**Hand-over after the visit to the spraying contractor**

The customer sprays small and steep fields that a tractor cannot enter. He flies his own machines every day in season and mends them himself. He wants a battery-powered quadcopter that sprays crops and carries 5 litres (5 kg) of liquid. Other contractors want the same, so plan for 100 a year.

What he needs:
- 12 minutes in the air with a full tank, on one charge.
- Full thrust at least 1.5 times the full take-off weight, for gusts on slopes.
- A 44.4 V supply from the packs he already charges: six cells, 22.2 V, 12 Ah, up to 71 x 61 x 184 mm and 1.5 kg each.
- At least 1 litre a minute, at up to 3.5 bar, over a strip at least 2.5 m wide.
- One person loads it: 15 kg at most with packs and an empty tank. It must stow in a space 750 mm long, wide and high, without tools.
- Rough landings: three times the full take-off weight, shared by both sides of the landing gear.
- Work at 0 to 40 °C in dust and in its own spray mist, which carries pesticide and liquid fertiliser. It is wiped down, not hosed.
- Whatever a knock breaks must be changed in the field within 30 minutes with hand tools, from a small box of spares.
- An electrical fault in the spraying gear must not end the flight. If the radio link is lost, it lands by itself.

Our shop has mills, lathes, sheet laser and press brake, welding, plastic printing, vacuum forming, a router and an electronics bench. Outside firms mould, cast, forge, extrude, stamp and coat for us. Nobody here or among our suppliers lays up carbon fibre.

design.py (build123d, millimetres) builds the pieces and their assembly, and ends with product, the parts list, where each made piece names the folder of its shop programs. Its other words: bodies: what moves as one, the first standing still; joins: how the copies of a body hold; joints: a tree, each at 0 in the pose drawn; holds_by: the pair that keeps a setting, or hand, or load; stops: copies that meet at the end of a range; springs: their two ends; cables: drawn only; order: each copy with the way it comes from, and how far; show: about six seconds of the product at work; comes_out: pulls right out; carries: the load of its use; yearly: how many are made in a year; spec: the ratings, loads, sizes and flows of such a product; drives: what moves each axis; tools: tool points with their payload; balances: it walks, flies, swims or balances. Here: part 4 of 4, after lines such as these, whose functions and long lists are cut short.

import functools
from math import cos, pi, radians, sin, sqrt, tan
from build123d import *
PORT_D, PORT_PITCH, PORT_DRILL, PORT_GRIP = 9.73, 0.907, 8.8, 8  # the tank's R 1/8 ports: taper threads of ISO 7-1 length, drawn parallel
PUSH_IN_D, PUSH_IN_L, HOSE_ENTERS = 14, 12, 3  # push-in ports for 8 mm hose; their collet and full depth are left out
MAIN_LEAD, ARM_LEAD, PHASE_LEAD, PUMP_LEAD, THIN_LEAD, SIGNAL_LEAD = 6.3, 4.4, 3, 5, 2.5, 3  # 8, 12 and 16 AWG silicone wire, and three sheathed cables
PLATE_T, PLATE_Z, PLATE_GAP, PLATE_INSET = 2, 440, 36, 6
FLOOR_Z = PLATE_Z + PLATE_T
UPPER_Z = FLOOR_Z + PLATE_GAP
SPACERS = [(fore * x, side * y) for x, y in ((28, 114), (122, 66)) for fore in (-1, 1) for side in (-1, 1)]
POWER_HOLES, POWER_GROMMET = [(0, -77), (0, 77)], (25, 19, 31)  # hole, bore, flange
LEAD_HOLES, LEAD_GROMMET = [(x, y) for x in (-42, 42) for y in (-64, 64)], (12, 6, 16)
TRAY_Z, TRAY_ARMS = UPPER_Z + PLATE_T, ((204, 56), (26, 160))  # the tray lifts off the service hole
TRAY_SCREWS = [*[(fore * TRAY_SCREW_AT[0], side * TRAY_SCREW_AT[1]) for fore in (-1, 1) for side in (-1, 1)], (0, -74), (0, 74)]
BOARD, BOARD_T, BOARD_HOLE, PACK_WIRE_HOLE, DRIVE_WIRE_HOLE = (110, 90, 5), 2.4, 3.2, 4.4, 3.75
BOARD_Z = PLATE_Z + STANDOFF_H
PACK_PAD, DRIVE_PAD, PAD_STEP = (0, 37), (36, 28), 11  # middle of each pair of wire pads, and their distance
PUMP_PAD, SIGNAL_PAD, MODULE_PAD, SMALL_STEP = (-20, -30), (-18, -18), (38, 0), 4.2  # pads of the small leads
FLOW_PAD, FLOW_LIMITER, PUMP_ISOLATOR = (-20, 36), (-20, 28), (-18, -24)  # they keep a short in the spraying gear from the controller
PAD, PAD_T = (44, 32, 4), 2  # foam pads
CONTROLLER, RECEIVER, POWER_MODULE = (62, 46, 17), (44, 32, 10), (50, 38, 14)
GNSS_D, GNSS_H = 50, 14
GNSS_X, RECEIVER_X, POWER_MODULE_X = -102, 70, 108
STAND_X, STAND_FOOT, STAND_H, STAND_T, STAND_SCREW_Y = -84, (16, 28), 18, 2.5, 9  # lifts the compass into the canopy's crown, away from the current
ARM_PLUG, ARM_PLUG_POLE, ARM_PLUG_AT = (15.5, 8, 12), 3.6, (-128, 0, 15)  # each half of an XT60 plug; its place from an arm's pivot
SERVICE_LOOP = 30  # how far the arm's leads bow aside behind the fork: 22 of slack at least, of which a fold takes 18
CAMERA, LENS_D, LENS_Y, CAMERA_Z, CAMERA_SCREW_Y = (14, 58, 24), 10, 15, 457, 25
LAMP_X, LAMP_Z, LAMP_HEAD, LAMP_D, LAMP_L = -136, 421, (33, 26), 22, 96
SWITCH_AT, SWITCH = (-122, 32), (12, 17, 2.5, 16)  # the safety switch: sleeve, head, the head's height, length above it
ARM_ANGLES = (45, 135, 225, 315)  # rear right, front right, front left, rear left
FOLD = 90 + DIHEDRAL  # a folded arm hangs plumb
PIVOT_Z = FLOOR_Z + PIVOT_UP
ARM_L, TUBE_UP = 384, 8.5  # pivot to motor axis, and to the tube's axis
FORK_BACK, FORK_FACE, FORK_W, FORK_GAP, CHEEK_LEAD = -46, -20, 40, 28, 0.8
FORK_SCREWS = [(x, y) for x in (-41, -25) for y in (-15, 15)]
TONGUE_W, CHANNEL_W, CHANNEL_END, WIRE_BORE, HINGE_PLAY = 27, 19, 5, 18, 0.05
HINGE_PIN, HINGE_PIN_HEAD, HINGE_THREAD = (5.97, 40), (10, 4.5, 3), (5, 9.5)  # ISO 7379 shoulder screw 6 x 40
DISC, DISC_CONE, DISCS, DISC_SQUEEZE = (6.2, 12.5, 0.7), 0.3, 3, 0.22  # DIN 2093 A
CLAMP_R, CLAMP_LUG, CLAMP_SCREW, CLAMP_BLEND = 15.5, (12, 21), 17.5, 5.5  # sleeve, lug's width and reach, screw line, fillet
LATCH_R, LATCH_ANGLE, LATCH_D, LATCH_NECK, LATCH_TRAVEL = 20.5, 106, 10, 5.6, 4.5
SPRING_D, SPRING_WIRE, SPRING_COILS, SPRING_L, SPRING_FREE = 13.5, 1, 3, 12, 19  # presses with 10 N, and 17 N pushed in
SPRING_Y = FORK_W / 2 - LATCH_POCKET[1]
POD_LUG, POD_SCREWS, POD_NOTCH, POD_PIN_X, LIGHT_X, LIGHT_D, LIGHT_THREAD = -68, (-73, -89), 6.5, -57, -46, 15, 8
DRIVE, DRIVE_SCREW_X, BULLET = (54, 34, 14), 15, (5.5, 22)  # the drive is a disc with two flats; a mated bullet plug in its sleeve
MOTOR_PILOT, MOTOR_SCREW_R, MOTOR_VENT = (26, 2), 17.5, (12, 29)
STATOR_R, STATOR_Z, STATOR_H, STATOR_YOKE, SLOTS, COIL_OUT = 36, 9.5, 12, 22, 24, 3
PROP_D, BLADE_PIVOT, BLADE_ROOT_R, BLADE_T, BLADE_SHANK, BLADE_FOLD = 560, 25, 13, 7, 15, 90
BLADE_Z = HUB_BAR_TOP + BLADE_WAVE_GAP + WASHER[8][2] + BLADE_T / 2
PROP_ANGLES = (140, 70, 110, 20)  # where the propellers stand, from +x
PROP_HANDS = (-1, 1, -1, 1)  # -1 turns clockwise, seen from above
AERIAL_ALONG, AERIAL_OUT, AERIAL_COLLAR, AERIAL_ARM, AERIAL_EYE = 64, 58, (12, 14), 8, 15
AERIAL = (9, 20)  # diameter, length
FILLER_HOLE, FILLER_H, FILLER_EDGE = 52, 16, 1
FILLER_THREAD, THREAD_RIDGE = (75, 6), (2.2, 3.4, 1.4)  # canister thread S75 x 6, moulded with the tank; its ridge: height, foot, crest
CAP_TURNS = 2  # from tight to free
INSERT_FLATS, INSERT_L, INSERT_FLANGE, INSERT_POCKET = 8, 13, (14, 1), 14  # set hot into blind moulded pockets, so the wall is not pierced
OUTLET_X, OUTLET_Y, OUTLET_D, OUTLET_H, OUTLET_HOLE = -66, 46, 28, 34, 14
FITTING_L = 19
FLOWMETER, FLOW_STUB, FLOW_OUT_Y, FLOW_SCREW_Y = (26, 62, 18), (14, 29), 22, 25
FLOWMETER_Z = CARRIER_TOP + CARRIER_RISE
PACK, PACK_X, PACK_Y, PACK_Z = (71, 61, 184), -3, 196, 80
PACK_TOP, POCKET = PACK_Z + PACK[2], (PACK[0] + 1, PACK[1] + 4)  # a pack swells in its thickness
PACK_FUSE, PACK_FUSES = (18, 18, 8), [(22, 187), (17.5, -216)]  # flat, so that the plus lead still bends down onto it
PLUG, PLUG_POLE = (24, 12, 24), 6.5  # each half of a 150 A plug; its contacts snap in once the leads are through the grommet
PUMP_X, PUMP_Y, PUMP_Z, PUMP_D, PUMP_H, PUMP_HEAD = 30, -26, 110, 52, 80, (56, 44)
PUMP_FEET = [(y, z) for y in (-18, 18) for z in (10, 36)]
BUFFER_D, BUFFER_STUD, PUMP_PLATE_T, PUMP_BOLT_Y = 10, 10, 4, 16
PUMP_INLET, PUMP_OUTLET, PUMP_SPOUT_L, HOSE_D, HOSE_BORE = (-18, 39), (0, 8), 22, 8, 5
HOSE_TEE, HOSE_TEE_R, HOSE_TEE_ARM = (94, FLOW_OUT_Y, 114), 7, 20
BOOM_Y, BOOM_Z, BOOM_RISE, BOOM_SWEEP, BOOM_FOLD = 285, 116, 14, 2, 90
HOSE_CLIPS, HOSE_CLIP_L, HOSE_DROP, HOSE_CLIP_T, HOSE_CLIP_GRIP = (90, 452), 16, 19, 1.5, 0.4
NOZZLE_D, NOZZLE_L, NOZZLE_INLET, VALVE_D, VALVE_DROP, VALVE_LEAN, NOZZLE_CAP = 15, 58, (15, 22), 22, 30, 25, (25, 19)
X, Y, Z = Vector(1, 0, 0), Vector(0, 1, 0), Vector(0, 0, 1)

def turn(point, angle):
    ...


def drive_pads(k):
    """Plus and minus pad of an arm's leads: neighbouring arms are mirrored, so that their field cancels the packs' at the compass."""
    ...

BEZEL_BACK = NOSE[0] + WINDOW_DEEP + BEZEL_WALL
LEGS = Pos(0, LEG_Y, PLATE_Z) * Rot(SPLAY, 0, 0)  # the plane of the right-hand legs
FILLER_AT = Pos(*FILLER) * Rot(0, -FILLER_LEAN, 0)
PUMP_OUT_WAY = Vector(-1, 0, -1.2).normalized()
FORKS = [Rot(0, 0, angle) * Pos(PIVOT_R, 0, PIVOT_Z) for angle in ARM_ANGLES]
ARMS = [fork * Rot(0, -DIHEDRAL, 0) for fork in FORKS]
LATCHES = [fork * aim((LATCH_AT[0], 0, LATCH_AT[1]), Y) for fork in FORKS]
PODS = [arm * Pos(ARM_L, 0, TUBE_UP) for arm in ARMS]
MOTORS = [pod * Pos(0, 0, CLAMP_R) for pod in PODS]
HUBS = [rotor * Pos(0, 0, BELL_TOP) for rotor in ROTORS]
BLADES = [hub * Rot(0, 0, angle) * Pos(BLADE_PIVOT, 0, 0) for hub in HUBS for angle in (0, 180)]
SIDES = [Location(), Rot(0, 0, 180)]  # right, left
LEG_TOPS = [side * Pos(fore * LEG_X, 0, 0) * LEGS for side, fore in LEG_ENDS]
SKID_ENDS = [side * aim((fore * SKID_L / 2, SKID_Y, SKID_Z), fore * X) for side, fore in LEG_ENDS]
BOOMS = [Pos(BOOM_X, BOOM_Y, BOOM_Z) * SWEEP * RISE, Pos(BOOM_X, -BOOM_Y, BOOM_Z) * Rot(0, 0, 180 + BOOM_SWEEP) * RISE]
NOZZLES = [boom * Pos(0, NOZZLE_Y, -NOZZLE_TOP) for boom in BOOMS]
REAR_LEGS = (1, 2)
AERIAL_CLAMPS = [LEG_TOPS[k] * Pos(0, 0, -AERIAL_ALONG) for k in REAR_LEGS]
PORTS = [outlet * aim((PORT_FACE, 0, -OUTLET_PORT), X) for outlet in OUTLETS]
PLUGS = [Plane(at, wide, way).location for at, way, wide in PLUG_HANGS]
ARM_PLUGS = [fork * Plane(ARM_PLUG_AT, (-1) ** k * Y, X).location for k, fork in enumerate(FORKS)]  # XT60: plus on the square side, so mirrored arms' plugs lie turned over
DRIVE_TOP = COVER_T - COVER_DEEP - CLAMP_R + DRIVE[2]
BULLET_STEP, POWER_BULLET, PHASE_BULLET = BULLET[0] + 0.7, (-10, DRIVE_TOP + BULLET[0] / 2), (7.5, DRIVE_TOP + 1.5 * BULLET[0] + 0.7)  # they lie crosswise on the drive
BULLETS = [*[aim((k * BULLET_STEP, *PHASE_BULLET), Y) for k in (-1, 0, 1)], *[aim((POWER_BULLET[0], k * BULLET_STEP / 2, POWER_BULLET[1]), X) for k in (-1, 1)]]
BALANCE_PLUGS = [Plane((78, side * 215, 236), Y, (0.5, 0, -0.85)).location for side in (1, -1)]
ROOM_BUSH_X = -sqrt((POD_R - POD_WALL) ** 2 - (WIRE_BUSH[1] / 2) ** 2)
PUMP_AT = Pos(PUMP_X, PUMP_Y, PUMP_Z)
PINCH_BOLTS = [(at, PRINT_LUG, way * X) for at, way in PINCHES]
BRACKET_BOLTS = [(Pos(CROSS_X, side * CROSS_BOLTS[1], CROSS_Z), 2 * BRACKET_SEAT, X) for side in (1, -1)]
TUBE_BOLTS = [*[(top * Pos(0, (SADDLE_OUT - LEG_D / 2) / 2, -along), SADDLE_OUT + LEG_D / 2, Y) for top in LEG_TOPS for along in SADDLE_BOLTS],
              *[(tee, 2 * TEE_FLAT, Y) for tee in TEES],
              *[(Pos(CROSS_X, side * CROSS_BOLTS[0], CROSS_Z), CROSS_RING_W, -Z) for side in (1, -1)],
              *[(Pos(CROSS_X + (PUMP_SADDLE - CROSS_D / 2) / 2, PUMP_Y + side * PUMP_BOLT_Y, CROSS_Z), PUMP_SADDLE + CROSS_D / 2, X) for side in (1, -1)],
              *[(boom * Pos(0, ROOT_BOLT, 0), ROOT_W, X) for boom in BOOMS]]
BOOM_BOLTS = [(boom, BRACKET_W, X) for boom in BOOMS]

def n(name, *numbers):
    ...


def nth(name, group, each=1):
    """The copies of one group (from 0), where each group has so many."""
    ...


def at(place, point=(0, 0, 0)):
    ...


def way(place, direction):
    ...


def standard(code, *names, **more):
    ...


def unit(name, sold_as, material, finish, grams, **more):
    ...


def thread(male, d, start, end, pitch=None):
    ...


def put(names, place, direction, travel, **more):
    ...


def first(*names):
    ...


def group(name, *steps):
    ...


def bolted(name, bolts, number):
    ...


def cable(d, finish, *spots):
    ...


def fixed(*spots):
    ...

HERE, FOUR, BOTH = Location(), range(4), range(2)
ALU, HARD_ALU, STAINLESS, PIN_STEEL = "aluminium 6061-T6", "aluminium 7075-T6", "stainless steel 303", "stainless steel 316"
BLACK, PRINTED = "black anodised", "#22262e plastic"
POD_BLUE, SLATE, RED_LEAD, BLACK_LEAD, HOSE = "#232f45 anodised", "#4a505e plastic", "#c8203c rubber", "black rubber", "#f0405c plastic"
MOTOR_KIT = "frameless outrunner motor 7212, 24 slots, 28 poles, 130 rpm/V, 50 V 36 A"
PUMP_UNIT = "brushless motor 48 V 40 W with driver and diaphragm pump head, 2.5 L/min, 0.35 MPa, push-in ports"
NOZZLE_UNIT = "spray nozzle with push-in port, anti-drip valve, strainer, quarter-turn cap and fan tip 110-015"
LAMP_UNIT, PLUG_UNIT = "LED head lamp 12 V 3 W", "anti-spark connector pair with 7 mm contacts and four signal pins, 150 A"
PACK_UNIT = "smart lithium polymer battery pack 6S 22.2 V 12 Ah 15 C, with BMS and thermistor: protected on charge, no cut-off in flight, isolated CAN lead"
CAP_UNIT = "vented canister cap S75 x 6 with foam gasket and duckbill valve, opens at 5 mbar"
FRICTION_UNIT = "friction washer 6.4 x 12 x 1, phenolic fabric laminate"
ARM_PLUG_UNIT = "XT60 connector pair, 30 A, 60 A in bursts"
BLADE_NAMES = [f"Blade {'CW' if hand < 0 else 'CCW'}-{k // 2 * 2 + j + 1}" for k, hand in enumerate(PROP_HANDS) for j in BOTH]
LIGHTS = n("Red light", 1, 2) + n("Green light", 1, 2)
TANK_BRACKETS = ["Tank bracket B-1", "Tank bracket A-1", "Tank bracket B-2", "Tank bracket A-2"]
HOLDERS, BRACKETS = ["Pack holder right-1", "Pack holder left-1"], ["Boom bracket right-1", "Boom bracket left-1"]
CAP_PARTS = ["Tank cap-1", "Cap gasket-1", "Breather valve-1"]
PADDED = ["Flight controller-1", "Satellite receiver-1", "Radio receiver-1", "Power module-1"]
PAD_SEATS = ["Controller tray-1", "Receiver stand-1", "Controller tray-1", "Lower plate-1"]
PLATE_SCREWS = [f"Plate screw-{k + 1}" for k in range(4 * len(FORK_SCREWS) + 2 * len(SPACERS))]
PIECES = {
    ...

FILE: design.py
    **unit("Hinge pin", "shoulder screw 6 x 40, M5, ISO 7379, stainless A4", PIN_STEEL, "stainless steel", 12.7,
           threads=[thread(True, HINGE_THREAD[0], (0, 0, -HINGE_PIN[1]), (0, 0, -HINGE_PIN[1] - HINGE_THREAD[1]))]),
    **unit("Disc spring", "disc spring DIN 2093 A, 12.5 x 6.2 x 0.7, stainless", "stainless spring steel 301", "stainless steel", 0.5, flexible=True),
    **unit("Bearing spring", "wave spring washer for a 22 mm bearing, 21.6 x 17.8 x 0.3, 30 N, stainless", "stainless spring steel 301", "stainless steel", 0.3, flexible=True),
    **unit("Hinge washer", FRICTION_UNIT, "phenolic laminate", "#6a4a30 plastic", 0.1), **unit("Boom washer", FRICTION_UNIT, "phenolic laminate", "#6a4a30 plastic", 0.1),
    **unit("Shell spacer", "nylon spacer 4.3 x 8 x 4", "PA6", "black plastic", 0.2), **unit("Canopy spacer", "nylon spacer 3.2 x 7 x 2.5", "PA6", "black plastic", 0.1),
    **unit("Power tie", "cable tie 4.8 x 200, nylon, 220 N", "PA66", "black plastic", 0.9, flexible=True),
    **unit("Lead tie", "cable tie 2.5 x 100, nylon, 80 N", "PA66", "black plastic", 0.3, flexible=True),
    **standard("BEARING 6900", "Bearing outer ring", "Bearing inner ring"),
    **unit("Thumb screw", "knurled thumb screw M3 x 10 with locking patch, low, head 12 x 2.5", STAINLESS, "stainless steel", 2.6, threads=[thread(True, 3, (0, 0, 0), (0, 0, -10))]),
    **unit("Tank insert", "barbed heat-set insert M5, hexagon 8 x 13, flange 14, stainless", STAINLESS, "stainless steel",
           4.8, threads=[thread(False, 5, (0, 0, INSERT_FLANGE[1]), (0, 0, -INSERT_L))]),
    **unit("Board potting", "clear two-part polyurethane potting compound, Shore A 60, 54 ml", "polyurethane rubber", "clear", 58),
    **unit("Bullet plug", "3.5 mm gold bullet connector pair in shrink sleeve, 60 A", "brass", "black rubber", 1.5),
    **unit("Power grommet", "rubber grommet for a 25 mm hole, 25 x 19, 2 mm panel", "rubber", "black rubber", 3, flexible=True),
    **unit("Lead grommet", "rubber grommet for a 12 mm hole, 12 x 6, 2 mm panel", "rubber", "black rubber", 1, flexible=True),
    **unit("Stator", MOTOR_KIT, "copper on silicon steel", "copper", 230), **unit("Magnet ring", MOTOR_KIT, "steel and neodymium", POD_BLUE, 95),
    **unit("Motor drive", "potted sensorless FOC speed controller, 12S, 60 A, with a 5 V outlet", "aluminium", "dark grey anodised", 55,
           threads=[thread(False, 3, (x, 0, 0), (x, 0, 6)) for x in (DRIVE_SCREW_X, -DRIVE_SCREW_X)]),
    **unit("Red light", "LED navigation light 5 V 0.5 W, red, M8 stem", "PC", "#ffc8c0 plastic", 4, threads=[thread(True, LIGHT_THREAD, (0, 0, 0), (0, 0, 6))]),
    **unit("Green light", "LED navigation light 5 V 0.5 W, green, M8 stem", "PC", "#c8f5d0 plastic", 4, threads=[thread(True, LIGHT_THREAD, (0, 0, 0), (0, 0, 6))]),
    **unit("Flight controller", "crop-spraying flight controller with IMU and barometer, 5 V 4 W", "aluminium", "dark grey anodised", 60),
    **unit("Satellite receiver", "GNSS receiver with compass, 5 V 0.5 W", "ABS", "black plastic", 30),
    **unit("Radio receiver", "2.4 GHz control and video link, 5 V 2 W", "ABS", "black plastic", 18),
    **unit("Aerial", "2.4 GHz stub aerial 9 x 20 with coaxial lead", "TPU", "#7890b0 plastic", 3),
    **unit("Wire bush", "flanged rubber cable bush for an 18 mm hole, 15 mm bore", "rubber", "black rubber", 0.7, flexible=True),
    **unit("Phase bush", "flanged rubber cable bush for a 12 mm hole, 9.6 mm bore", "rubber", "black rubber", 0.4, flexible=True),
    **unit("Power module", "potted power module, 60 V in, 5 V 3 A and 12 V 2 A out, with voltage sensing", "aluminium", BLACK, 42),
    **unit("Camera", "first-person camera with light, 5 V 1 W", "ABS", "#8890a0 plastic", 24,
           threads=[thread(False, 2.5, (0, y, 0), (7, y, 0)) for y in (CAMERA_SCREW_Y, -CAMERA_SCREW_Y)]),
    **unit("Lamp", LAMP_UNIT, "aluminium", "#3a3632 anodised", 52), **unit("Lamp lens", LAMP_UNIT, "PC", "#f8ece8 plastic", 5),
    **unit("Safety switch", "sealed push button 12 mm, momentary, with flange for gluing and lead", "stainless steel 304", "stainless steel", 15),
    **unit("Pack", PACK_UNIT, "lithium polymer", "#dcd8dc plastic", 1495), **unit("Pack monitor", PACK_UNIT, "ABS", "#2c58a8 plastic", 4),
    **unit("Balance plug", PACK_UNIT, "PA66", "white plastic", 1),
    **unit("Pack fuse", "potted lead fuse 200 A, 75 V DC, with solder tabs", "PA66", "black plastic", 7),
    **unit("Pack strap", "hook-and-loop strap 20 x 500", "fabric", "#141c24 fabric", 10, flexible=True),
    **unit("Battery socket", PLUG_UNIT, "PA6", "#f8cc48 plastic", 14), **unit("Battery plug", PLUG_UNIT, "PA6", "#f8cc48 plastic", 13),
    **unit("Arm socket", ARM_PLUG_UNIT, "PA6", "#f8cc48 plastic", 3.5), **unit("Arm plug", ARM_PLUG_UNIT, "PA6", "#f8cc48 plastic", 3.5),
    **unit("Pump", PUMP_UNIT, "PP-GF30", "black plastic", 270,
           threads=[thread(False, 4, (PUMP_HEAD[0] / 2, y, z), (PUMP_HEAD[0] / 2 - BUFFER_STUD - 1, y, z)) for y, z in PUMP_FEET]),
    **unit("Pump rotor", PUMP_UNIT, "steel", "steel", 70),
    **unit("Rubber buffer", "rubber buffer mount 10 x 10 M4, two studs 10 mm", "rubber", "black rubber", 3.7,
           threads=[thread(True, 4, (0, 0, 0), (0, 0, -BUFFER_STUD)), thread(True, 4, (0, 0, BUFFER_D), (0, 0, BUFFER_D + BUFFER_STUD))]),
    **unit("Flowmeter", "pulse flowmeter 0.2 to 6 L/min, 5 V, push-in ports", "acetal (POM)", "white plastic", 40,
           threads=[thread(False, 3, (0, y, 0), (0, y, 6)) for y in (FLOW_SCREW_Y, -FLOW_SCREW_Y)]),
    **unit("Hose tee", "push-in tee for 8 mm hose, with fixing eye", "acetal (POM)", "black plastic", 12),
    **unit("Tank fitting", "push-in fitting R1/8 taper, straight, for 8 mm hose", "acetal (POM)", "black plastic", 4,
           threads=[thread(True, PORT_D, (0, 0, 1), (0, 0, -PORT_GRIP), PORT_PITCH)]),
    **unit("Drain plug", "polypropylene pipe plug R1/8, hexagon socket", "PP", "black plastic", 0.5, threads=[thread(True, PORT_D, (0, 0, 0), (0, 0, -PORT_GRIP), PORT_PITCH)]),
    **unit("Filler basket", "basket strainer for a 52 mm filler hole, 50 mesh", "PP", "white plastic", 8),
    **unit("Tank cap", CAP_UNIT, "HDPE", "black plastic", 44),
    **unit("Cap gasket", CAP_UNIT, "foam", "black foam", 0.6), **unit("Breather valve", CAP_UNIT, "rubber FKM", "black rubber", 0.2, flexible=True),
    **unit("Nozzle body", NOZZLE_UNIT, "acetal (POM)", "#6a7088 plastic", 22), **unit("Valve knob", NOZZLE_UNIT, "acetal (POM)", "#5a6278 plastic", 8),
    **unit("Nozzle cap", NOZZLE_UNIT, "acetal (POM)", "#ec1c50 plastic", 7), **unit("Nozzle tip", NOZZLE_UNIT, "acetal (POM)", "#f0b030 plastic", 2),
}


def arm_copies(k):
    single = ("Hinge socket", "Arm tube", "Motor mount", "Locating screw", "Pod cover", "Motor drive", "Motor base", "Stator", "Phase bush", "Bearing spring")
    many = (("Hinge washer", 2), ("Arm bolt", 2), ("Wire bush", 3), ("Socket screw", 2), ("Mount screw", 2), ("Cover screw", 4), ("Drive screw", 2), ("Motor screw", 4),
            ("Bearing outer ring", 2), ("Bullet plug", len(BULLETS)))
    return [LIGHTS[k], *[f"{name}-{k + 1}" for name in single], *[copy for name, each in many for copy in nth(name, k, each)]]


def rotor_copies(k):
    single = ("Bearing sleeve", "Motor shaft", "Motor bell", "Magnet ring", "End washer", "End screw", "Propeller hub", "Hub plate")
    many = (("Bearing inner ring", 2), ("Hub screw", 2), ("Blade spring", 2), ("Blade washer", 4), ("Seat washer", 4), ("Blade bush", 2), ("Blade bolt", 2), ("Blade nut", 2))
    return [*[f"{name}-{k + 1}" for name in single], *[copy for name, each in many for copy in nth(name, k, each)]]


NOZZLE_PARTS = ("Nozzle body", "Valve knob", "Nozzle cap", "Nozzle tip")
LAMP_PINCH, AERIAL_PINCH, ROOT_BOLTS = 9, 14, (17, 18)


def boom_copies(k):
    return [*[f"{name}-{k + 1}" for name in ("Boom root", "Boom tube", "Boom plug", "Nozzle clamp", *NOZZLE_PARTS)], *nth("Boom washer", k, 2), *nth("Hose clip", k, 2),
            *[f"Pinch {part}-{LAMP_PINCH + 1 + 2 * k + j}" for part in ("bolt", "nut") for j in BOTH], f"Tube bolt-{ROOT_BOLTS[k]}", f"Tube nut-{ROOT_BOLTS[k]}"]


def arm_steps(k):
    c, fork, arm, pod = k + 1, FORKS[k], ARMS[k], PODS[k]
    lower, upper = ([f"Bearing {ring} ring-{2 * k + j}" for ring in ("outer", "inner")] for j in (1, 2))
    return [
        group(f"bell {c}", first(f"Motor bell-{c}"), put(f"Magnet ring-{c}", pod, -Z, 10), put(f"Motor shaft-{c}", pod, Z, 40)),
        # the end screw is tightened before the bearings' retaining compound sets
        group(f"motor {c}", first(f"Motor base-{c}"), put(f"Stator-{c}", pod, Z, 25), put(lower, pod, -Z, 10), put(f"Bearing sleeve-{c}", pod, Z, 25),
              put(f"Bearing spring-{c}", pod, Z, 12), put(upper, pod, Z, 10), put(f"@bell {c}", pod, Z, 35),
              put(f"End washer-{c}", pod, -Z, 10), put(f"End screw-{c}", pod, -Z, 17)),
        group(f"pod {c}", first(f"Motor mount-{c}"), put(f"Wire bush-{3 * k + 2}", pod, -X, 50), put(f"Wire bush-{3 * k + 3}", pod, X, 12), put(f"@motor {c}", pod, Z, 15),
              put(nth("Motor screw", k, 4), pod, -Z, 45), put(f"Phase bush-{c}", pod, -Z, 40), put(LIGHTS[k], pod, -Z, 15)),
        group(f"arm {c}", first(f"Hinge socket-{c}"), put(f"Wire bush-{3 * k + 1}", arm, X, 45), put(f"Arm tube-{c}", arm, X, 45),
              put(f"Arm bolt-{2 * k + 1}", arm, Y, 10), put(f"Arm bolt-{2 * k + 2}", arm, -Y, 10), put(nth("Socket screw", k, 2), arm, Y, 25),
              put(f"@pod {c}", arm, X, 50), put(f"Locating screw-{c}", pod, Z, 10), put(nth("Mount screw", k, 2), pod, Z, 25),
              put(f"Hinge washer-{2 * k + 1}", arm, Y, 8), put(f"Hinge washer-{2 * k + 2}", arm, -Y, 8)),
        group(f"pin {c}", first(f"Hinge pin-{c}"), *[put(copy, fork, -Y, 55) for copy in reversed(nth("Disc spring", k, DISCS))]),
        put(f"@arm {c}", fork, X, 40), put(f"@pin {c}", fork, Y, 55), put(f"Nut washer-{c}", fork, -Y, 12), put(f"Hinge nut-{c}", fork, -Y, 12), put(f"Pin sleeve-{c}", arm, Z, 40),
        put(f"Latch spring-{c}", fork, Y, 15), put(f"Latch pin-{c}", fork, Y, 58), put(f"Latch clip-{c}", fork, X, 16)]


def wiring_steps(k):
    """An arm's leads go in from the body, bullets first, down the clear tube into the open pod; the drive is plugged on with its cover 40 below."""
    c, pod, bullets = k + 1, PODS[k], nth("Bullet plug", k, len(BULLETS))
    inward = [round(-22 * part, 3) for part in way(FORKS[k], X)]
    return [{"put": [f"Arm plug-{c}", f"Arm socket-{c}"], "path": [[0, 0, 9], inward, [0, 0, 40]]},
            put(bullets[:3], pod, -Z, 40), put(bullets[3:], pod, -Z, 40),
            group(f"cover {c}", first(f"Pod cover-{c}"), put(f"Motor drive-{c}", pod, Z, 15), put(nth("Drive screw", k, 2), pod, -Z, 10)),
            put(f"@cover {c}", pod, -Z, 40), put(nth("Cover screw", k, 4), pod, -Z, 12)]


def propeller_steps(k):
    c, hub = k + 1, HUBS[k]
    stack = (nth("Blade bush", k, 2), nth("Blade spring", k, 2), n("Blade washer", 4 * k + 1, 4 * k + 3), BLADE_NAMES[2 * k:2 * k + 2], n("Blade washer", 4 * k + 2, 4 * k + 4),
             f"Hub plate-{c}", n("Seat washer", 4 * k + 1, 4 * k + 3), nth("Blade bolt", k, 2))
    return [group(f"propeller {c}", first(f"Propeller hub-{c}"), *[put(layer, hub, Z, 30) for layer in stack],
                  put(n("Seat washer", 4 * k + 2, 4 * k + 4), hub, -Z, 12), put(nth("Blade nut", k, 2), hub, -Z, 12)),
            put(f"@propeller {c}", hub, Z, 15), put(nth("Hub screw", k, 2), hub, Z, 35)]


def leg_steps(k):
    c, top = k + 1, LEG_TOPS[k]
    aerial = [step for j in BOTH if REAR_LEGS[j] == k
              for step in (put(f"Aerial holder-{j + 1}", top, -Z, 400), *bolted("Pinch", PINCH_BOLTS, AERIAL_PINCH + j), put(f"Aerial-{j + 1}", top, Z, 20))]
    return [group(f"leg {c}", first(f"Leg socket-{c}"), put(f"Leg-{c}", top, -Z, 55), put(nth("Leg screw", k, 2), top, X, 25), *aerial,
                  put(TANK_BRACKETS[k], top, -Z, 330), *bolted("Pinch", PINCH_BOLTS, 4 + c)), put(f"@leg {c}", HERE, -Z, 20)]


def skid_steps(k):
    side, legs = SIDES[k], (2 * k, 2 * k + 1)
    steps = [put(HOLDERS[k], side * LEGS, -Z, 300), *[step for j in range(4) for step in bolted("Tube", TUBE_BOLTS, 4 * k + j + 1)],
             put(nth("Skid tee", k, 2), side * LEGS, -Z, 40), put(f"Skid-{k + 1}", side, X, 420)]
    for j in legs:
        steps += [*bolted("Pinch", PINCH_BOLTS, j + 1), *bolted("Tube", TUBE_BOLTS, 9 + j), put(f"Skid sleeve-{j + 1}", SKID_ENDS[j], Z, 235),
                  put(f"Skid plug-{j + 1}", SKID_ENDS[j], Z, 20)]
    return steps


def boom_steps(k):
    c, boom, pinch = k + 1, BOOMS[k], LAMP_PINCH + 1 + 2 * k
    return [put(BRACKETS[k], SIDES[k], Y, 45), *bolted("Bracket", BRACKET_BOLTS, c),
            group(f"boom {c}", first(f"Boom root-{c}"), put(f"Boom tube-{c}", boom, Y, 60), *bolted("Tube", TUBE_BOLTS, ROOT_BOLTS[k]), put(nth("Hose clip", k, 2), boom, -Z, 20),
                  put(f"Nozzle clamp-{c}", boom, Y, 30), put(f"Boom plug-{c}", boom, Y, 20), *bolted("Pinch", PINCH_BOLTS, pinch),
                  put([f"{name}-{c}" for name in NOZZLE_PARTS], boom, -Z, 20), *bolted("Pinch", PINCH_BOLTS, pinch + 1),
                  put(f"Boom washer-{2 * k + 1}", boom, X, 8), put(f"Boom washer-{2 * k + 2}", boom, -X, 8)),
            put(f"@boom {c}", boom, Z, 30), *bolted("Boom", BOOM_BOLTS, c)]


def each(steps, count):
    return [step for k in range(count) for step in steps(k)]


ORDER = [
    first("Lower plate-1"), put(nth("Standoff", 0, 4), HERE, -Z, 10), put(n("Power grommet", 1, 2) + nth("Lead grommet", 0, 4), HERE, Z, 10),
    *each(leg_steps, 4), put(nth("Leg socket screw", 0, 12), HERE, Z, 12),
    put(nth("Plug cradle", 0, 4), HERE, Z, 15), put(nth("Cradle screw", 0, 4), HERE, -Z, 12),
    put(nth("Hinge fork", 0, 4) + nth("Plate spacer", 0, len(SPACERS)), HERE, Z, 15), put(PLATE_SCREWS[:len(SPACERS)], HERE, -Z, 12),
    put(nth("Fold stop", 0, 4), HERE, -Z, 10), put(nth("Stop screw", 0, 4 * len(FORK_SCREWS)), HERE, -Z, 18),
    put("Lamp clamp-1", HERE, -Z, 15), put(n("Nose screw", 3, 4), HERE, Z, 12), put(["Lamp-1", "Lamp lens-1"], HERE, -X, 60), *bolted("Pinch", PINCH_BOLTS, LAMP_PINCH),
    group("camera", first("Camera bezel-1"), put("Camera-1", HERE, X, 20), put(n("Camera screw", 1, 2), HERE, -X, 25)),
    put("@camera", HERE, Z, 20), put(n("Nose screw", 1, 2), HERE, -Z, 12),
    put("Safety switch-1", HERE, -Z, 25),
    put("Foam pad-4", HERE, Z, 40), put(PADDED[3], HERE, Z, 40),
    group("upper deck", first("Upper plate-1"), put(n("Standoff", *range(5, 13)) + nth("Clinch nut", 0, len(TRAY_SCREWS)), HERE, -Z, 10)),
    put("@upper deck", HERE, Z, 15), put(PLATE_SCREWS[len(SPACERS):], HERE, Z, 12),
    group("flowmeter", first("Flowmeter carrier-1"), put("Flowmeter-1", HERE, -X, 30), put(n("Flowmeter screw", 1, 2), HERE, -Z, 30)),
    group("tank", first("Tank-1"), put(n("Tank insert", 1, 2), HERE, Y, 18), put(n("Tank insert", 3, 4), HERE, -Y, 18), put(n("Tank outlet", 1, 2), HERE, -Z, 10),
          put("Tank fitting-1", PORTS[0], Z, 14), put("Drain plug-1", PORTS[1], Z, 14),
          put("@flowmeter", HERE, -Z, 35), put(n("Carrier screw", 1, 2), HERE, -Z, 20)),
    put("@tank", HERE, -X, 220), put(n("Tank screw", 1, 2), HERE, Y, 25), put(n("Tank screw", 3, 4), HERE, -Y, 25),
    *each(skid_steps, 2), put("Cross tube-1", HERE, Y, 500), *bolted("Tube", TUBE_BOLTS, 13), *bolted("Tube", TUBE_BOLTS, 14),
    group("pump", first("Pump-1", "Pump rotor-1"), put(nth("Rubber buffer", 0, 4), HERE, X, 12), put("Pump bracket-1", HERE, X, 15), put(nth("Buffer nut", 0, 4), HERE, X, 10),
          put("Hose tee-1", HERE, Z, 15), put("Tee screw-1", HERE, Z, 20)),
    {"put": ["@pump"], "path": [[15, 0, 0], [0, 0, 10], [130, 0, 0]]}, *bolted("Tube", TUBE_BOLTS, 15), *bolted("Tube", TUBE_BOLTS, 16),
    *each(boom_steps, 2), *each(arm_steps, 4),
    put(nth("Shell spacer", 0, 8), HERE, Z, 10), put("Shell-1", HERE, Z, 70), put(nth("Shell washer", 0, 4), HERE, Z, 10), put(nth("Shell screw", 0, 4), HERE, Z, 12),
    group("board", first("Potting tray-1"), put("Distribution board-1", HERE, Z, 15), {"put": ["Board potting-1"], "in_place": "poured"}),
    put("@board", HERE, Z, 60), put(nth("Board screw", 0, 4), HERE, Z, 50), {"put": n("Power tie", 1, 2) + n("Lead tie", 1, 2), "in_place": "tied"}, *each(wiring_steps, 4),
    group("tray", first("Controller tray-1"), put("Receiver stand-1", HERE, Z, 10), put(n("Stand screw", 1, 2), HERE, -Z, 12),
          put(n("Foam pad", 1, 2, 3), HERE, Z, 10), put(PADDED[:3], HERE, Z, 10)),
    put("@tray", HERE, Z, 20), put(nth("Tray screw", 0, len(TRAY_SCREWS)), HERE, Z, 25),
    put("Canopy seal-1", HERE, Z, 30), put(nth("Canopy spacer", 0, 4), HERE, Z, 10), put("Canopy-1", HERE, Z, 25), put(nth("Thumb screw", 0, 4), HERE, Z, 15),
    *each(propeller_steps, 4),
    put("Filler basket-1", FILLER_AT, Z, 42), put(CAP_PARTS, FILLER_AT, Z, 20, lead=FILLER_THREAD[1], at=at(FILLER_AT)),
    *[step for k in BOTH for step in (
        group(f"pack {k + 1}", first(f"Pack-{k + 1}", f"Pack monitor-{k + 1}"), put(f"Pack fuse-{k + 1}", HERE, Z, 10)),
        put(f"@pack {k + 1}", HERE, Z, 105), put(f"Balance plug-{k + 1}", HERE, Z, 30))], {"put": n("Pack strap", 1, 2), "in_place": "threaded"},
    *[put([f"Battery plug-{k + 1}", f"Battery socket-{k + 1}"], SIDES[k], Y, 30) for k in BOTH],
]

BOARD_TOP, PORT_Z = BOARD_Z + BOARD_T, TRAY_Z + PLATE_T + PAD_T + 8
PORT_Y = CONTROLLER[1] / 2 - 1


def aside(spot, distance, quarters=0, twist=0):
    """A spot of a cable moved to its left, and then round the cable by quarter turns; twist is the turn a millimetre."""
    body, place, point, direction = spot
    ahead = Vector(direction).normalized()
    out = distance * Z.cross(ahead).normalized().rotate(Axis((0, 0, 0), ahead), 90 * quarters)
    return body, place, Vector(point) + out, ahead + twist * ahead.cross(out)


PAIR_R, PAIR_OFF, SIGNAL_OFF, TWIST_STEP = ARM_LEAD / 2 + 0.1, 1.6, -6.2, 20  # the pair's half distance, its middle and the signal lead's place beside it; a quarter twist


def arm_cables(k):
    body, fork, arm, pod, out, hand = f"arm {k + 1}", FORKS[k], ARMS[k], PODS[k], (*turn((1, 0), ARM_ANGLES[k]), 0), (-1) ** k
    fx, fy = (1 if part > 0 else -1 for part in out[:2])
    start, high = ARM_PLUG_AT[0] + ARM_PLUG[2], ARM_PLUG_AT[2]
    quarter = (FORK_BACK - start) / 4
    steep = 4 * quarter * SERVICE_LOOP / (4 * quarter ** 2 - SERVICE_LOOP ** 2)
    # the pair's middle: the service loop, over the hinge pin, and down the tube. It lies flat through the hinge, where it bends at R17, and is twisted elsewhere
    loop = [("frame", fork, (start + j * quarter, PAIR_OFF * j / 4 + hand * SERVICE_LOOP * share, high - j / 2), (1, hand * slope, 0))
            for j, (share, slope) in enumerate(((0.5, steep), (1, 0), (0.5, -steep), (0, 0)), 1)]
    knee = [("frame", fork, (-CHANNEL_END, PAIR_OFF, TUBE_UP + 3), X), (body, arm, (CHANNEL_END, PAIR_OFF, TUBE_UP + 2.5), X)]
    twists = range(13 if hand > 0 else 15)  # half a turn more behind a turned plug: all four pods are wired alike
    bore_way = [(body, arm, (2 * TWIST_STEP + j * TWIST_STEP, PAIR_OFF, TUBE_UP), X) for j in twists]
    middle, mouth = [*zip(loop, range(1, 5)), *zip(knee, (0, 0)), *zip(bore_way, twists)], (body, pod, (ROOM_BUSH_X, PAIR_OFF, 0), X)
    power = []
    for (x, y), colour, pole in zip(drive_pads(k), (RED_LEAD, BLACK_LEAD), (1, -1)):
        inner, outer = (("frame", ARM_PLUGS[k], (pole * ARM_PLUG_POLE, 0, end * ARM_PLUG[2]), Z) for end in (-1, 1))
        near, far = ((body, pod, (POWER_BULLET[0] + end * BULLET[1] / 2, pole * BULLET_STEP / 2, POWER_BULLET[1]), X) for end in (-1, 1))
        cx, cy = 3.5 - 2.5 * pole, 15 + pole * BULLET_STEP / 2  # the drive's own leads lie in a loop
        tail = [((cx + 15, cy, pole - 2), Y), ((cx, cy + 15, 4 * pole - 5), (-1, 0, -0.25)), ((cx - 15 - pole / 2, DRIVE[1] / 2, pole - 11), (0.2 * (pole - 1), -1, -0.2))]
        run = [aside(spot, hand * pole * PAIR_R, hand * quarters, hand * pi / (2 * TWIST_STEP) * (quarters > 0)) for spot, quarters in middle]
        power += [cable(ARM_LEAD, colour, *fixed(((x, y, BOARD_TOP), Z), ((x + 15 * out[0], y + 15 * out[1], PIVOT_Z + high), out)), inner),
                  cable(ARM_LEAD, colour, outer, *run, aside(mouth, pole * PAIR_R), near),
                  cable(ARM_LEAD, colour, far, *[(body, pod, *spot) for spot in tail])]
    signal = cable(SIGNAL_LEAD, "white plastic", *fixed(((fx * 20, fy * PORT_Y, PORT_Z), fy * Y), ((fx * 38, fy * 46, UPPER_Z + 5), (fx, 0.8 * fy, -0.8))),
                   ("frame", fork, (start, 0, high + 9), (1, 0, -0.1)), *[aside(spot, SIGNAL_OFF, -1) for spot in loop[:3]], aside(loop[3], SIGNAL_OFF, -0.6),
                   *[aside(spot, SIGNAL_OFF) for spot in (*knee, bore_way[0], mouth)],
                   *[(body, pod, *spot) for spot in (((-16, -9.5, DRIVE_TOP + 2), X), ((13, -9.5, DRIVE_TOP + 3), X), ((25, 1, DRIVE_TOP), (0.2, 1, -0.7)))])
    phases = []
    for j in (-1, 0, 1):
        x, vent, bend = j * BULLET_STEP, (j * (PHASE_LEAD + 0.1), MOTOR_VENT[1]), 3 * PHASE_LEAD
        near, far = (((x, PHASE_BULLET[0] + end * BULLET[1] / 2, PHASE_BULLET[1]), -Y) for end in (1, -1))
        lead = [((*vent, CLAMP_R + STATOR_Z - COIL_OUT), -Z), ((*vent, PHASE_BULLET[1] + bend + 1.5), -Z), near]
        y, z = -DRIVE[1] / 2, PHASE_BULLET[1]
        tail = [far, ((x, y, z), -Y), ((x, y - bend, z - bend), -Z), ((x, y, z - 2 * bend), Y)]
        phases += [cable(PHASE_LEAD, BLACK_LEAD, *[(body, pod, *spot) for spot in run]) for run in (lead, tail)]
    light = [((LIGHT_X, 0, 6 - CLAMP_R), Z), ((LIGHT_X + 4.2, 0, -5.3), X), ((-30, -9, -5), (0.4, -1, 0)),
             ((-16, -22, -2), (0.7, -1, 0)), ((-12, -29, -7), -Z), ((-12, -DRIVE[1] / 2, -12), Y)]
    return [*power, signal, *phases, cable(1.2, BLACK_LEAD, *[(body, pod, *spot) for spot in light])]


def pack_cables(k):
    side, plug, cables = (1, -1)[k], PLUGS[k], []
    y, hole = side * PACK_PAD[1], side * POWER_HOLES[1][1]
    for pole, d, colour in ((-1, MAIN_LEAD, BLACK_LEAD), (1, MAIN_LEAD, RED_LEAD), (0, 2, BLACK_LEAD)):  # minus, plus and the pack's data lead
        x, tied = pole * PAD_STEP / 2, (pole * MAIN_LEAD / 2, hole if pole else hole + side * 4.6)
        inside = ([((x, y, BOARD_TOP), Z), (((x + tied[0]) / 2, (y + hole) / 2, BOARD_TOP + 2 + abs(hole - y) / 2), side * Y)] if pole else
                  [((0, side * PORT_Y, PORT_Z), side * Y), ((6, side * 42, PORT_Z - 1), (0.6, side, -0.3)), ((17, side * 60, UPPER_Z), (0, side, -1))])
        cables.append(cable(d, colour, *fixed(*inside, ((*tied, BOARD_TOP + 2), -Z), ((*tied, PLATE_Z - 2), -Z)), ("frame", plug, (pole * PLUG_POLE, 0, -PLUG[2]), Z)))
        loop = ((31 + pole * 6.5, 165 - pole * 4, 293), (-0.25, 1, 0)) if side > 0 else ((74 + pole * 4, -218 - pole * 5, 330), (-0.3, -0.3, -1))
        slant = -0.1 if side > 0 else -0.6
        foot = (((PACK_FUSES[k][0] + 5, PACK_FUSES[k][1] + 5, PACK_TOP + PACK_FUSE[2]), (slant, 0.4 if side > 0 else 0, -1)) if pole > 0 else
                ((22 + pole * 3, side * (PACK_Y + 6) - pole * 8, PACK_TOP), (slant, 0, -1)))  # plus ends on the pack's fuse
        cables.append(cable(d, colour, ("frame", plug, (pole * PLUG_POLE, 0, PLUG[2]), Z),
                            *fixed(loop, foot)))
    for core in range(-3, 4):  # the balance lead's seven cores
        run = fixed(((28, side * (PACK_Y + 20) + 1.5 * core, PACK_TOP), (1, 0, 0.6)), ((54, side * (PACK_Y + 20) + 1.5 * core, PACK_TOP + 2), (1, 0, -0.5)))
        cables.append(cable(1.3, RED_LEAD if core == 3 else "white plastic", *run, ("frame", BALANCE_PLUGS[k], (2.5 * core, 0, 0), Z)))
    return cables


def aerial_lead(k):
    side, (x, y) = (1, -1)[k], LEAD_HOLES[3 - k]
    socket = (RECEIVER_X + RECEIVER[0] / 2 + 9, side * 12.5, PORT_Z - 2)
    return cable(1.8, BLACK_LEAD, *fixed((socket, (1, side * 0.5, 0)), ((98, side * 32, PORT_Z - 2), (-1, side, 0)), ((72, side * 54, UPPER_Z), (-1, side * 0.5, -0.8)),
                                         ((x, y, BOARD_TOP), -Z), ((x, y, PLATE_Z - 5), -Z), ((x - 6, side * 100, 416), side * Y), ((x + 12, side * 156, 425), (0.6, side, -0.1))),
                 ("frame", AERIAL_CLAMPS[k], (0, AERIAL_OUT, AERIAL[1] / 2), -Z))


def boom_hose(k):
    side, body, boom = (1, -1)[k], f"boom {k + 1}", BOOMS[k]
    x, y, z = HOSE_TEE
    return cable(HOSE_D, HOSE, *fixed(((x, y + side * (HOSE_TEE_ARM - HOSE_ENTERS), z), side * Y), ((x - 4, side * 220, z - 8), side * Y)),
                 (body, boom, (side * 29.5, 36, -12), (-side * 0.45, 1, -0.2)),
                 *[(body, boom, (0, clip + end * HOSE_CLIP_L / 2, -HOSE_DROP), Y) for clip in HOSE_CLIPS for end in (-1, 1)],
                 (body, NOZZLES[k], (0, HOSE_ENTERS - NOZZLE_INLET[1] - PUSH_IN_L, -NOZZLE_INLET[0]), Y))


PUMP_SPOUT = Vector(4 - PUMP_HEAD[0] / 2, *PUMP_OUTLET) + PUMP_OUT_WAY * (PUMP_SPOUT_L - HOSE_ENTERS)
PORT_MOUTH = PUSH_IN_L - HOSE_ENTERS
FLOW_IN_Z = FLOWMETER_Z - FLOW_STUB[1]
NEAR_HOLE, FAR_HOLE = LEAD_HOLES[:2]

# Rails: 44.4 V (50.4 V full; 51 A in hover, 130 A at full throttle, 144 A at the motors' peak) from two 6S packs of 180 A, each through its 150 A anti-spark plug and
#   8 AWG leads to the potted distribution board, which puts them in series through solid copper. There is no main fuse, as it would stop all four motors at once:
#   each branch has its own, and the surge diode and bulk capacitors share one of 20 A.
#   A 200 A fuse on each pack blows only on a dead short in the packs' leads.
#   A pack never cuts off in flight: it reports its cells, current and temperature on an isolated data lead, through its plug, to the flight controller,
#   which warns and lands on the weakest cell, and corrects its compass for the current.
#   The plugs are the only hard disconnect; the transmitter disarms the drives and the pump through the flight controller, which also lands the craft if the link is lost.
#   5 V 3 A and 12 V 2 A come from the power module, which the board feeds through a 3 A fuse.
# Each motor (36 A peak): a 50 A fuse on the board, an XT60 plug in its cradle, a twisted 12 AWG pair inside the arm, bullet plugs to the 60 A drive in the pod,
#   and three phase leads with bullet plugs. A signal lead from the controller runs beside the pair. No brakes or encoders.
# Each navigation light: its pod's drive. Pump: its own driver, one three-core cable from the board (3 A fuse), whose command core the controller's board lead carries on behind an isolator.
# Flowmeter: one lead to the board, where a limiter holds its 5 V supply to 0.1 A; the controller's board lead brings the supply and carries the pulses on.
# Camera, satellite receiver, radio and safety switch: one lead each to the controller; the radio has a coaxial lead to each aerial. Lamp: 12 V from the power module.
# The small leads end in sealed, keyed plugs, which are left out
CABLES = [
    *each(arm_cables, 4), *each(pack_cables, 2), aerial_lead(0), aerial_lead(1),
    cable(PUMP_LEAD, BLACK_LEAD, *fixed(((*PUMP_PAD, BOARD_TOP), Z), ((-32, -47, BOARD_TOP + 19.5), (-20, -34, 0)), ((*NEAR_HOLE, BOARD_TOP), -Z),
                                ((*NEAR_HOLE, PLATE_Z - 4), -Z), ((-64, -94, 372), (-0.4, -0.6, -0.9)),
                                ((-82, -148, 290), (0.1, 0, -1)), ((-58, -124, 222), (0.6, 0.6, -0.8))),
          ("frame", PUMP_AT, (*turn((PUMP_D / 2, 0), 236), PUMP_H - 16), (0.56, 0.83, 0))),
    cable(THIN_LEAD, BLACK_LEAD, *fixed(((OUTLET_X - FLOWMETER[0] / 2, 15, FLOWMETER_Z + 9), -X), ((-100, 45, 154), (0, 1, 0.1)),
                                ((-88, 104, 192), (0.1, 0.6, 0.8)), ((-83, 138, 285), Z), ((-62, 92, 372), (0.4, -0.6, 0.8)),
                                ((FAR_HOLE[0], FAR_HOLE[1] + THIN_LEAD / 2, PLATE_Z - 4), Z), ((FAR_HOLE[0], FAR_HOLE[1] + THIN_LEAD / 2, BOARD_Z), Z),
                                ((-31, 51, UPPER_Z - 10), (0.6, -0.8, 0)), ((*FLOW_PAD, BOARD_TOP), -Z))),
    cable(THIN_LEAD, BLACK_LEAD, *fixed(((LAMP_X + LAMP_L, 0, LAMP_Z), X), ((-24, 22, 416), (0, 1, -0.2)), ((FAR_HOLE[0], FAR_HOLE[1] - THIN_LEAD / 2, PLATE_Z - 4), Z),
                                ((FAR_HOLE[0], FAR_HOLE[1] - THIN_LEAD / 2, BOARD_Z), Z),
                                ((-15, 58, 460), X), ((12, 58, 460), X), ((55, 40, 472), (1, -0.6, -0.1)), ((POWER_MODULE_X - POWER_MODULE[0] / 2, 13, FLOOR_Z + 9), X))),
    cable(3, BLACK_LEAD,
          *fixed(((BEZEL_BACK + CAMERA[0], -12, CAMERA_Z), X), ((-70, -50, UPPER_Z - 2), (1, -0.2, 0.6)), ((-24, -42, PORT_Z), (1, 0.3, 0)), ((-10, -PORT_Y, PORT_Z), Y))),
    cable(3, BLACK_LEAD, *fixed(((GNSS_X + GNSS_D / 2, 0, PORT_Z + STAND_H - 4), X), ((-CONTROLLER[0] / 2, 0, PORT_Z - 3), X))),
    cable(2, BLACK_LEAD, *fixed(((*SWITCH_AT, PLATE_Z + SWITCH[3]), Z), ((-104, 33, UPPER_Z - 10), X), ((-60, 33, UPPER_Z + 3), (0.5, -0.3, 0.8)),
                                ((-CONTROLLER[0] / 2, 12, PORT_Z - 3), X))),
    cable(3, BLACK_LEAD, *fixed(((RECEIVER_X - RECEIVER[0] / 2, 0, PORT_Z - 3), -X), ((CONTROLLER[0] / 2, 0, PORT_Z - 3), -X))),
    cable(3, BLACK_LEAD, *fixed(((POWER_MODULE_X - POWER_MODULE[0] / 2, -13, FLOOR_Z + 9), -X), ((58, -48, UPPER_Z), (-0.7, -0.3, 0.8)),
                                ((26, -44, PORT_Z), (-1, 0.3, 0)), ((10, -PORT_Y, PORT_Z), Y))),
    cable(2.4, BLACK_LEAD,
          *fixed(((10, PORT_Y, PORT_Z), Y), ((28, 42, UPPER_Z + 2), (0.1, 0, -1)), ((12, 20, 468), (-1, -1, 0)), ((-10, -8, 470), (-1, -1, 0)), ((*SIGNAL_PAD, BOARD_TOP), -Z))),
    *[cable(2, colour, *fixed(((MODULE_PAD[0], y, BOARD_TOP), Z), ((MODULE_PAD[0] + 12, y, BOARD_TOP + 16), X), ((POWER_MODULE_X - POWER_MODULE[0] / 2, y, FLOOR_Z + 9), X)))
      for y, colour in ((SMALL_STEP / 2, RED_LEAD), (-SMALL_STEP / 2, BLACK_LEAD))],
    # tank to pump to flowmeter to tee to nozzles: these are 8 x 5 polyurethane hoses
    cable(HOSE_D, BLACK_LEAD, ("frame", PORTS[0], (0, 0, FITTING_L - HOSE_ENTERS), Z), ("frame", PUMP_AT, (-PUMP_HEAD[0] / 2 - PORT_MOUTH, *PUMP_INLET), X)),
    cable(HOSE_D, HOSE, ("frame", PUMP_AT, PUMP_SPOUT, PUMP_OUT_WAY),
          *fixed(((-32, -14, 66), (-0.5, 0.6, -0.7)), ((-54, 34, 50), (-0.3, 1, 0)), ((OUTLET_X, 68, 82), Z), ((OUTLET_X, 36, FLOW_IN_Z), -Y),
                 ((OUTLET_X, FLOW_STUB[0] / 2 + PORT_MOUTH, FLOW_IN_Z), -Y))),
    cable(HOSE_D, HOSE, *fixed(((OUTLET_X + FLOWMETER[0] / 2 + PORT_MOUTH, FLOW_OUT_Y, FLOWMETER_Z + FLOWMETER[2] / 2), X),
                               ((HOSE_TEE[0] - HOSE_TEE_ARM + HOSE_ENTERS, *HOSE_TEE[1:]), X))),
    boom_hose(0), boom_hose(1),
]


def hinge(name, on, place, direction, **more):
    return {"name": name, "type": "hinge", "on": on, "moves": name, "at": at(place), "axis": way(place, direction), **more}


def across_arm(k):
    """The turn that sets a propeller square to its arm, for folding."""
    return (ARM_ANGLES[k] + 90 - PROP_ANGLES[k] + 90) % 180 - 90


def blades_folded(angle):
    """Both blades of each propeller turned toward the body, once it stands square to its arm."""
    leads = [(PROP_ANGLES[k] + across_arm(k) - ARM_ANGLES[k]) % 360 < 180 for k in FOUR]
    return {f"blade {2 * k + j + 1}": angle if leads[k] != bool(j) else -angle for k in FOUR for j in BOTH}


def all_four(name, value):
    return {f"{name} {k + 1}": value for k in FOUR}


def flying(turns):
    return {**{f"rotor {k + 1}": PROP_HANDS[k] * 360 * turns for k in FOUR}, "pump": 360 * turns}


product = {
    "name": "Crop-spraying quadcopter, 5 L",
    "yearly": 100,
    "balances": True,
    "pieces": PIECES,
    "bodies": {"frame": ["Lower plate-1"], **{f"latch {k + 1}": n("Latch pin", k + 1) + n("Latch clip", k + 1) for k in FOUR}, **{f"arm {k + 1}": arm_copies(k) for k in FOUR},
               **{f"rotor {k + 1}": rotor_copies(k) for k in FOUR}, **{f"blade {j + 1}": [name] for j, name in enumerate(BLADE_NAMES)},
               **{f"boom {k + 1}": boom_copies(k) for k in BOTH}, "pump": ["Pump rotor-1"], "cap": CAP_PARTS},
    "joins": [
        # standoffs and clinch nuts are of the hardened grade that 7075 needs
        *[[f"Standoff-{k}", "Lower plate-1" if k < 5 else "Upper plate-1", "press"] for k in range(1, 13)],
        *[[copy, "Upper plate-1", "press"] for copy in nth("Clinch nut", 0, len(TRAY_SCREWS))],
        *[[copy, "Lower plate-1", "snap"] for copy in n("Power grommet", 1, 2) + nth("Lead grommet", 0, 4)],
        *[[f"Foam pad-{k + 1}", other, "glue"] for k in FOUR for other in (PADDED[k], PAD_SEATS[k])],
        *[["Board potting-1", other, "glue"] for other in ("Distribution board-1", "Potting tray-1")],
        ["Lamp lens-1", "Lamp-1", "glue"], *[[f"Pack monitor-{k + 1}", f"Pack-{k + 1}", "glue"] for k in BOTH],  # as lamp and packs are sold
        ["Canopy seal-1", "Shell-1", "glue"], ["Lamp-1", "Lamp clamp-1", "clamp"],
        ["Safety switch-1", "Lower plate-1", "glue"], *[[f"Pack fuse-{k + 1}", f"Pack-{k + 1}", "glue"] for k in BOTH],
        *[join for c in range(1, 5) for join in (
            [f"Arm tube-{c}", f"Hinge socket-{c}", "clamp"], [f"Arm tube-{c}", f"Motor mount-{c}", "clamp"],
            [f"Stator-{c}", f"Motor base-{c}", "glue"], [f"Magnet ring-{c}", f"Motor bell-{c}", "glue"],
            *[[copy, f"Motor base-{c}", "glue"] for copy in nth("Bearing outer ring", c - 1, 2)],  # retaining compound for 150 C
            [f"Motor shaft-{c}", f"Motor bell-{c}", "press"], *[[copy, f"Propeller hub-{c}", "press"] for copy in nth("Blade bush", c - 1, 2)],
            *[[copy, f"Hinge socket-{c}", "glue"] for copy in nth("Hinge washer", c - 1, 2)], [f"Boom washer-{c}", f"Boom root-{(c + 1) // 2}", "glue"],
            *[[f"Arm {half}-{c}", f"Plug cradle-{c}", "snap"] for half in ("plug", "socket")],
            [f"Wire bush-{3 * c - 2}", f"Hinge socket-{c}", "press"],
            *[[copy, f"Motor mount-{c}", "press"] for copy in (f"Wire bush-{3 * c - 1}", f"Wire bush-{3 * c}", f"Phase bush-{c}")],
            [f"Pin sleeve-{c}", f"Hinge pin-{c}", "clamp"], [f"Latch clip-{c}", f"Latch pin-{c}", "snap"],
            [f"Leg-{c}", f"Leg socket-{c}", "clamp"], [f"Leg-{c}", f"Skid tee-{c}", "clamp"], [f"Leg-{c}", TANK_BRACKETS[c - 1], "clamp"],
            [f"Skid plug-{c}", f"Skid-{(c + 1) // 2}", "glue"], [f"Skid sleeve-{c}", f"Skid-{(c + 1) // 2}", "glue"],
            [f"Hose clip-{c}", f"Boom tube-{(c + 1) // 2}", "clamp"])],
        *[[copy, "Tank-1", "press"] for copy in nth("Tank insert", 0, 4)], ["Filler basket-1", "Tank-1", "rests"],
        *[[copy, "Tank-1", "weld"] for copy in n("Tank outlet", 1, 2)],  # by hot plate
        *[[f"Pack strap-{k + 1}", HOLDERS[k], "tie"] for k in BOTH],  # each end closes on itself by hook and loop
        *[join for k in BOTH for join in ([f"Boom tube-{k + 1}", f"Nozzle clamp-{k + 1}", "clamp"],
                                          [f"Nozzle body-{k + 1}", f"Nozzle clamp-{k + 1}", "clamp"],
                                          [f"Boom plug-{k + 1}", f"Boom tube-{k + 1}", "glue"], [f"Aerial-{k + 1}", f"Aerial holder-{k + 1}", "glue"],
                                          [f"Leg-{REAR_LEGS[k] + 1}", f"Aerial holder-{k + 1}", "clamp"])],
    ],
    "joints": [
        *[{"name": f"latch {k + 1}", "type": "slide", "on": "frame", "moves": f"latch {k + 1}", "at": at(LATCHES[k]),
           "axis": way(LATCHES[k], -Z), "range": [0, LATCH_TRAVEL]} for k in FOUR],
        *[hinge(f"arm {k + 1}", "frame", FORKS[k], Y, range=[0, FOLD], after={f"latch {k + 1}": LATCH_TRAVEL, f"rotor {k + 1}": across_arm(k)},
                holds_by=[f"Latch pin-{k + 1}", f"Hinge socket-{k + 1}"]) for k in FOUR],
        *[hinge(f"rotor {k + 1}", f"arm {k + 1}", MOTORS[k], Z) for k in FOUR],
        *[hinge(f"blade {j + 1}", f"rotor {j // 2 + 1}", BLADES[j] * Pos(0, 0, BLADE_Z), Z, range=[-BLADE_FOLD, BLADE_FOLD], holds_by=[f"Blade washer-{2 * j + 1}", name])
          for j, name in enumerate(BLADE_NAMES)],
        *[hinge(f"boom {k + 1}", "frame", BOOMS[k], X, range=[0, BOOM_FOLD], holds_by=[f"Boom washer-{2 * k + 1}", BRACKETS[k]]) for k in BOTH],
        hinge("pump", "frame", PUMP_AT * Pos(0, 0, PUMP_H / 2), Z),
        {"name": "cap", "type": "screw", "on": "frame", "moves": "cap", "at": at(FILLER_AT), "axis": way(FILLER_AT, Z), "pitch": FILLER_THREAD[1],
         "range": [0, 360 * CAP_TURNS], "comes_out": True, "holds_by": ["Cap gasket-1", "Tank-1"]},
    ],
    "stops": [
        *[stop for c in range(1, 5) for stop in (
            {"joint": f"latch {c}", "at": 0, "between": [f"Latch clip-{c}", f"Hinge fork-{c}"]},
            {"joint": f"latch {c}", "at": LATCH_TRAVEL, "between": [f"Latch pin-{c}", f"Hinge fork-{c}"]},
            {"joint": f"arm {c}", "at": 0, "between": [f"Hinge socket-{c}", f"Hinge fork-{c}"]},
            {"joint": f"arm {c}", "at": FOLD, "between": [f"Hinge socket-{c}", f"Fold stop-{c}"]})],
        *[{"joint": f"blade {j + 1}", "at": end, "between": [name, f"Propeller hub-{j // 2 + 1}"]} for j, name in enumerate(BLADE_NAMES) for end in (-BLADE_FOLD, BLADE_FOLD)],
        *[{"joint": f"boom {k + 1}", "at": end, "between": [f"Boom root-{k + 1}", BRACKETS[k]]} for k in BOTH for end in (0, BOOM_FOLD)],
    ],
    "springs": [{"copy": f"Latch spring-{k + 1}", "from": ["frame", at(LATCHES[k], (0, 0, SPRING_Y))],
                 "to": [f"latch {k + 1}", at(LATCHES[k], (0, 0, SPRING_Y + SPRING_L))]} for k in FOUR],
    # 130 rpm/V gives 0.073 N m/A: 20 A rated, 36 A peak. With a full tank a propeller hovers at 3,700 rpm on 1.26 N m; at 5,000 rpm it takes 2.33 N m and lifts 77 N
    "drives": [*[{"joint": f"rotor {k + 1}", "by": [f"Stator-{k + 1}", f"Magnet ring-{k + 1}"], "rated": 1.45, "peak": 2.6, "speed": 30000} for k in FOUR],
               {"joint": "pump", "by": ["Pump-1", "Pump rotor-1"], "rated": 0.1, "peak": 0.2, "speed": 18000}],
    "tools": [{"on": "Tank-1", "at": [-50, 0, 248], "payload_kg": 5}],
    "carries": [{"on": ["Tank-1"], "newtons": 50}],
    "cables": CABLES,
    "order": ORDER,
    "show": [
        {"move": flying(4), "seconds": 2, "steady": True},
        {"move": {**all_four("latch", LATCH_TRAVEL), **{f"rotor {k + 1}": flying(4)[f"rotor {k + 1}"] + across_arm(k) for k in FOUR},
                  "boom 1": BOOM_FOLD, "boom 2": BOOM_FOLD}, "seconds": 0.8},
        {"move": blades_folded(BLADE_FOLD), "seconds": 0.5},
        {"move": all_four("arm", FOLD), "seconds": 0.9},
        {"move": all_four("arm", 0), "seconds": 0.9},
        {"move": {**all_four("latch", 0), **blades_folded(0), "boom 1": 0, "boom 2": 0}, "seconds": 0.7},
        {"move": flying(7), "seconds": 1.5, "steady": True},
    ],
    # the mass is an estimate: with packs, without liquid
    "spec": {"grams": 11000, "volts": 44.4, "watts": 2250, "run_hours": 0.2,
             "loads": [{"on": f"Motor mount-{k + 1}", "newtons": 77, "way": way(MOTORS[k], Z), "at": at(MOTORS[k])} for k in FOUR],  # full thrust
             "flows": [{"of": "water", "bar": 0, "in": at(FILLER_AT, (0, 0, FILLER_H / 2)), "out": at(PORTS[0], (0, 0, FITTING_L / 2)), "bore": 3},
                       *[{"of": "water", "bar": 3.5, "in": at(nozzle, (0, -NOZZLE_INLET[1] - PUSH_IN_L / 2, -NOZZLE_INLET[0])),
                          "out": at(nozzle, (0, 0, -NOZZLE_L - NOZZLE_CAP[1]))} for nozzle in NOZZLES]]},
}
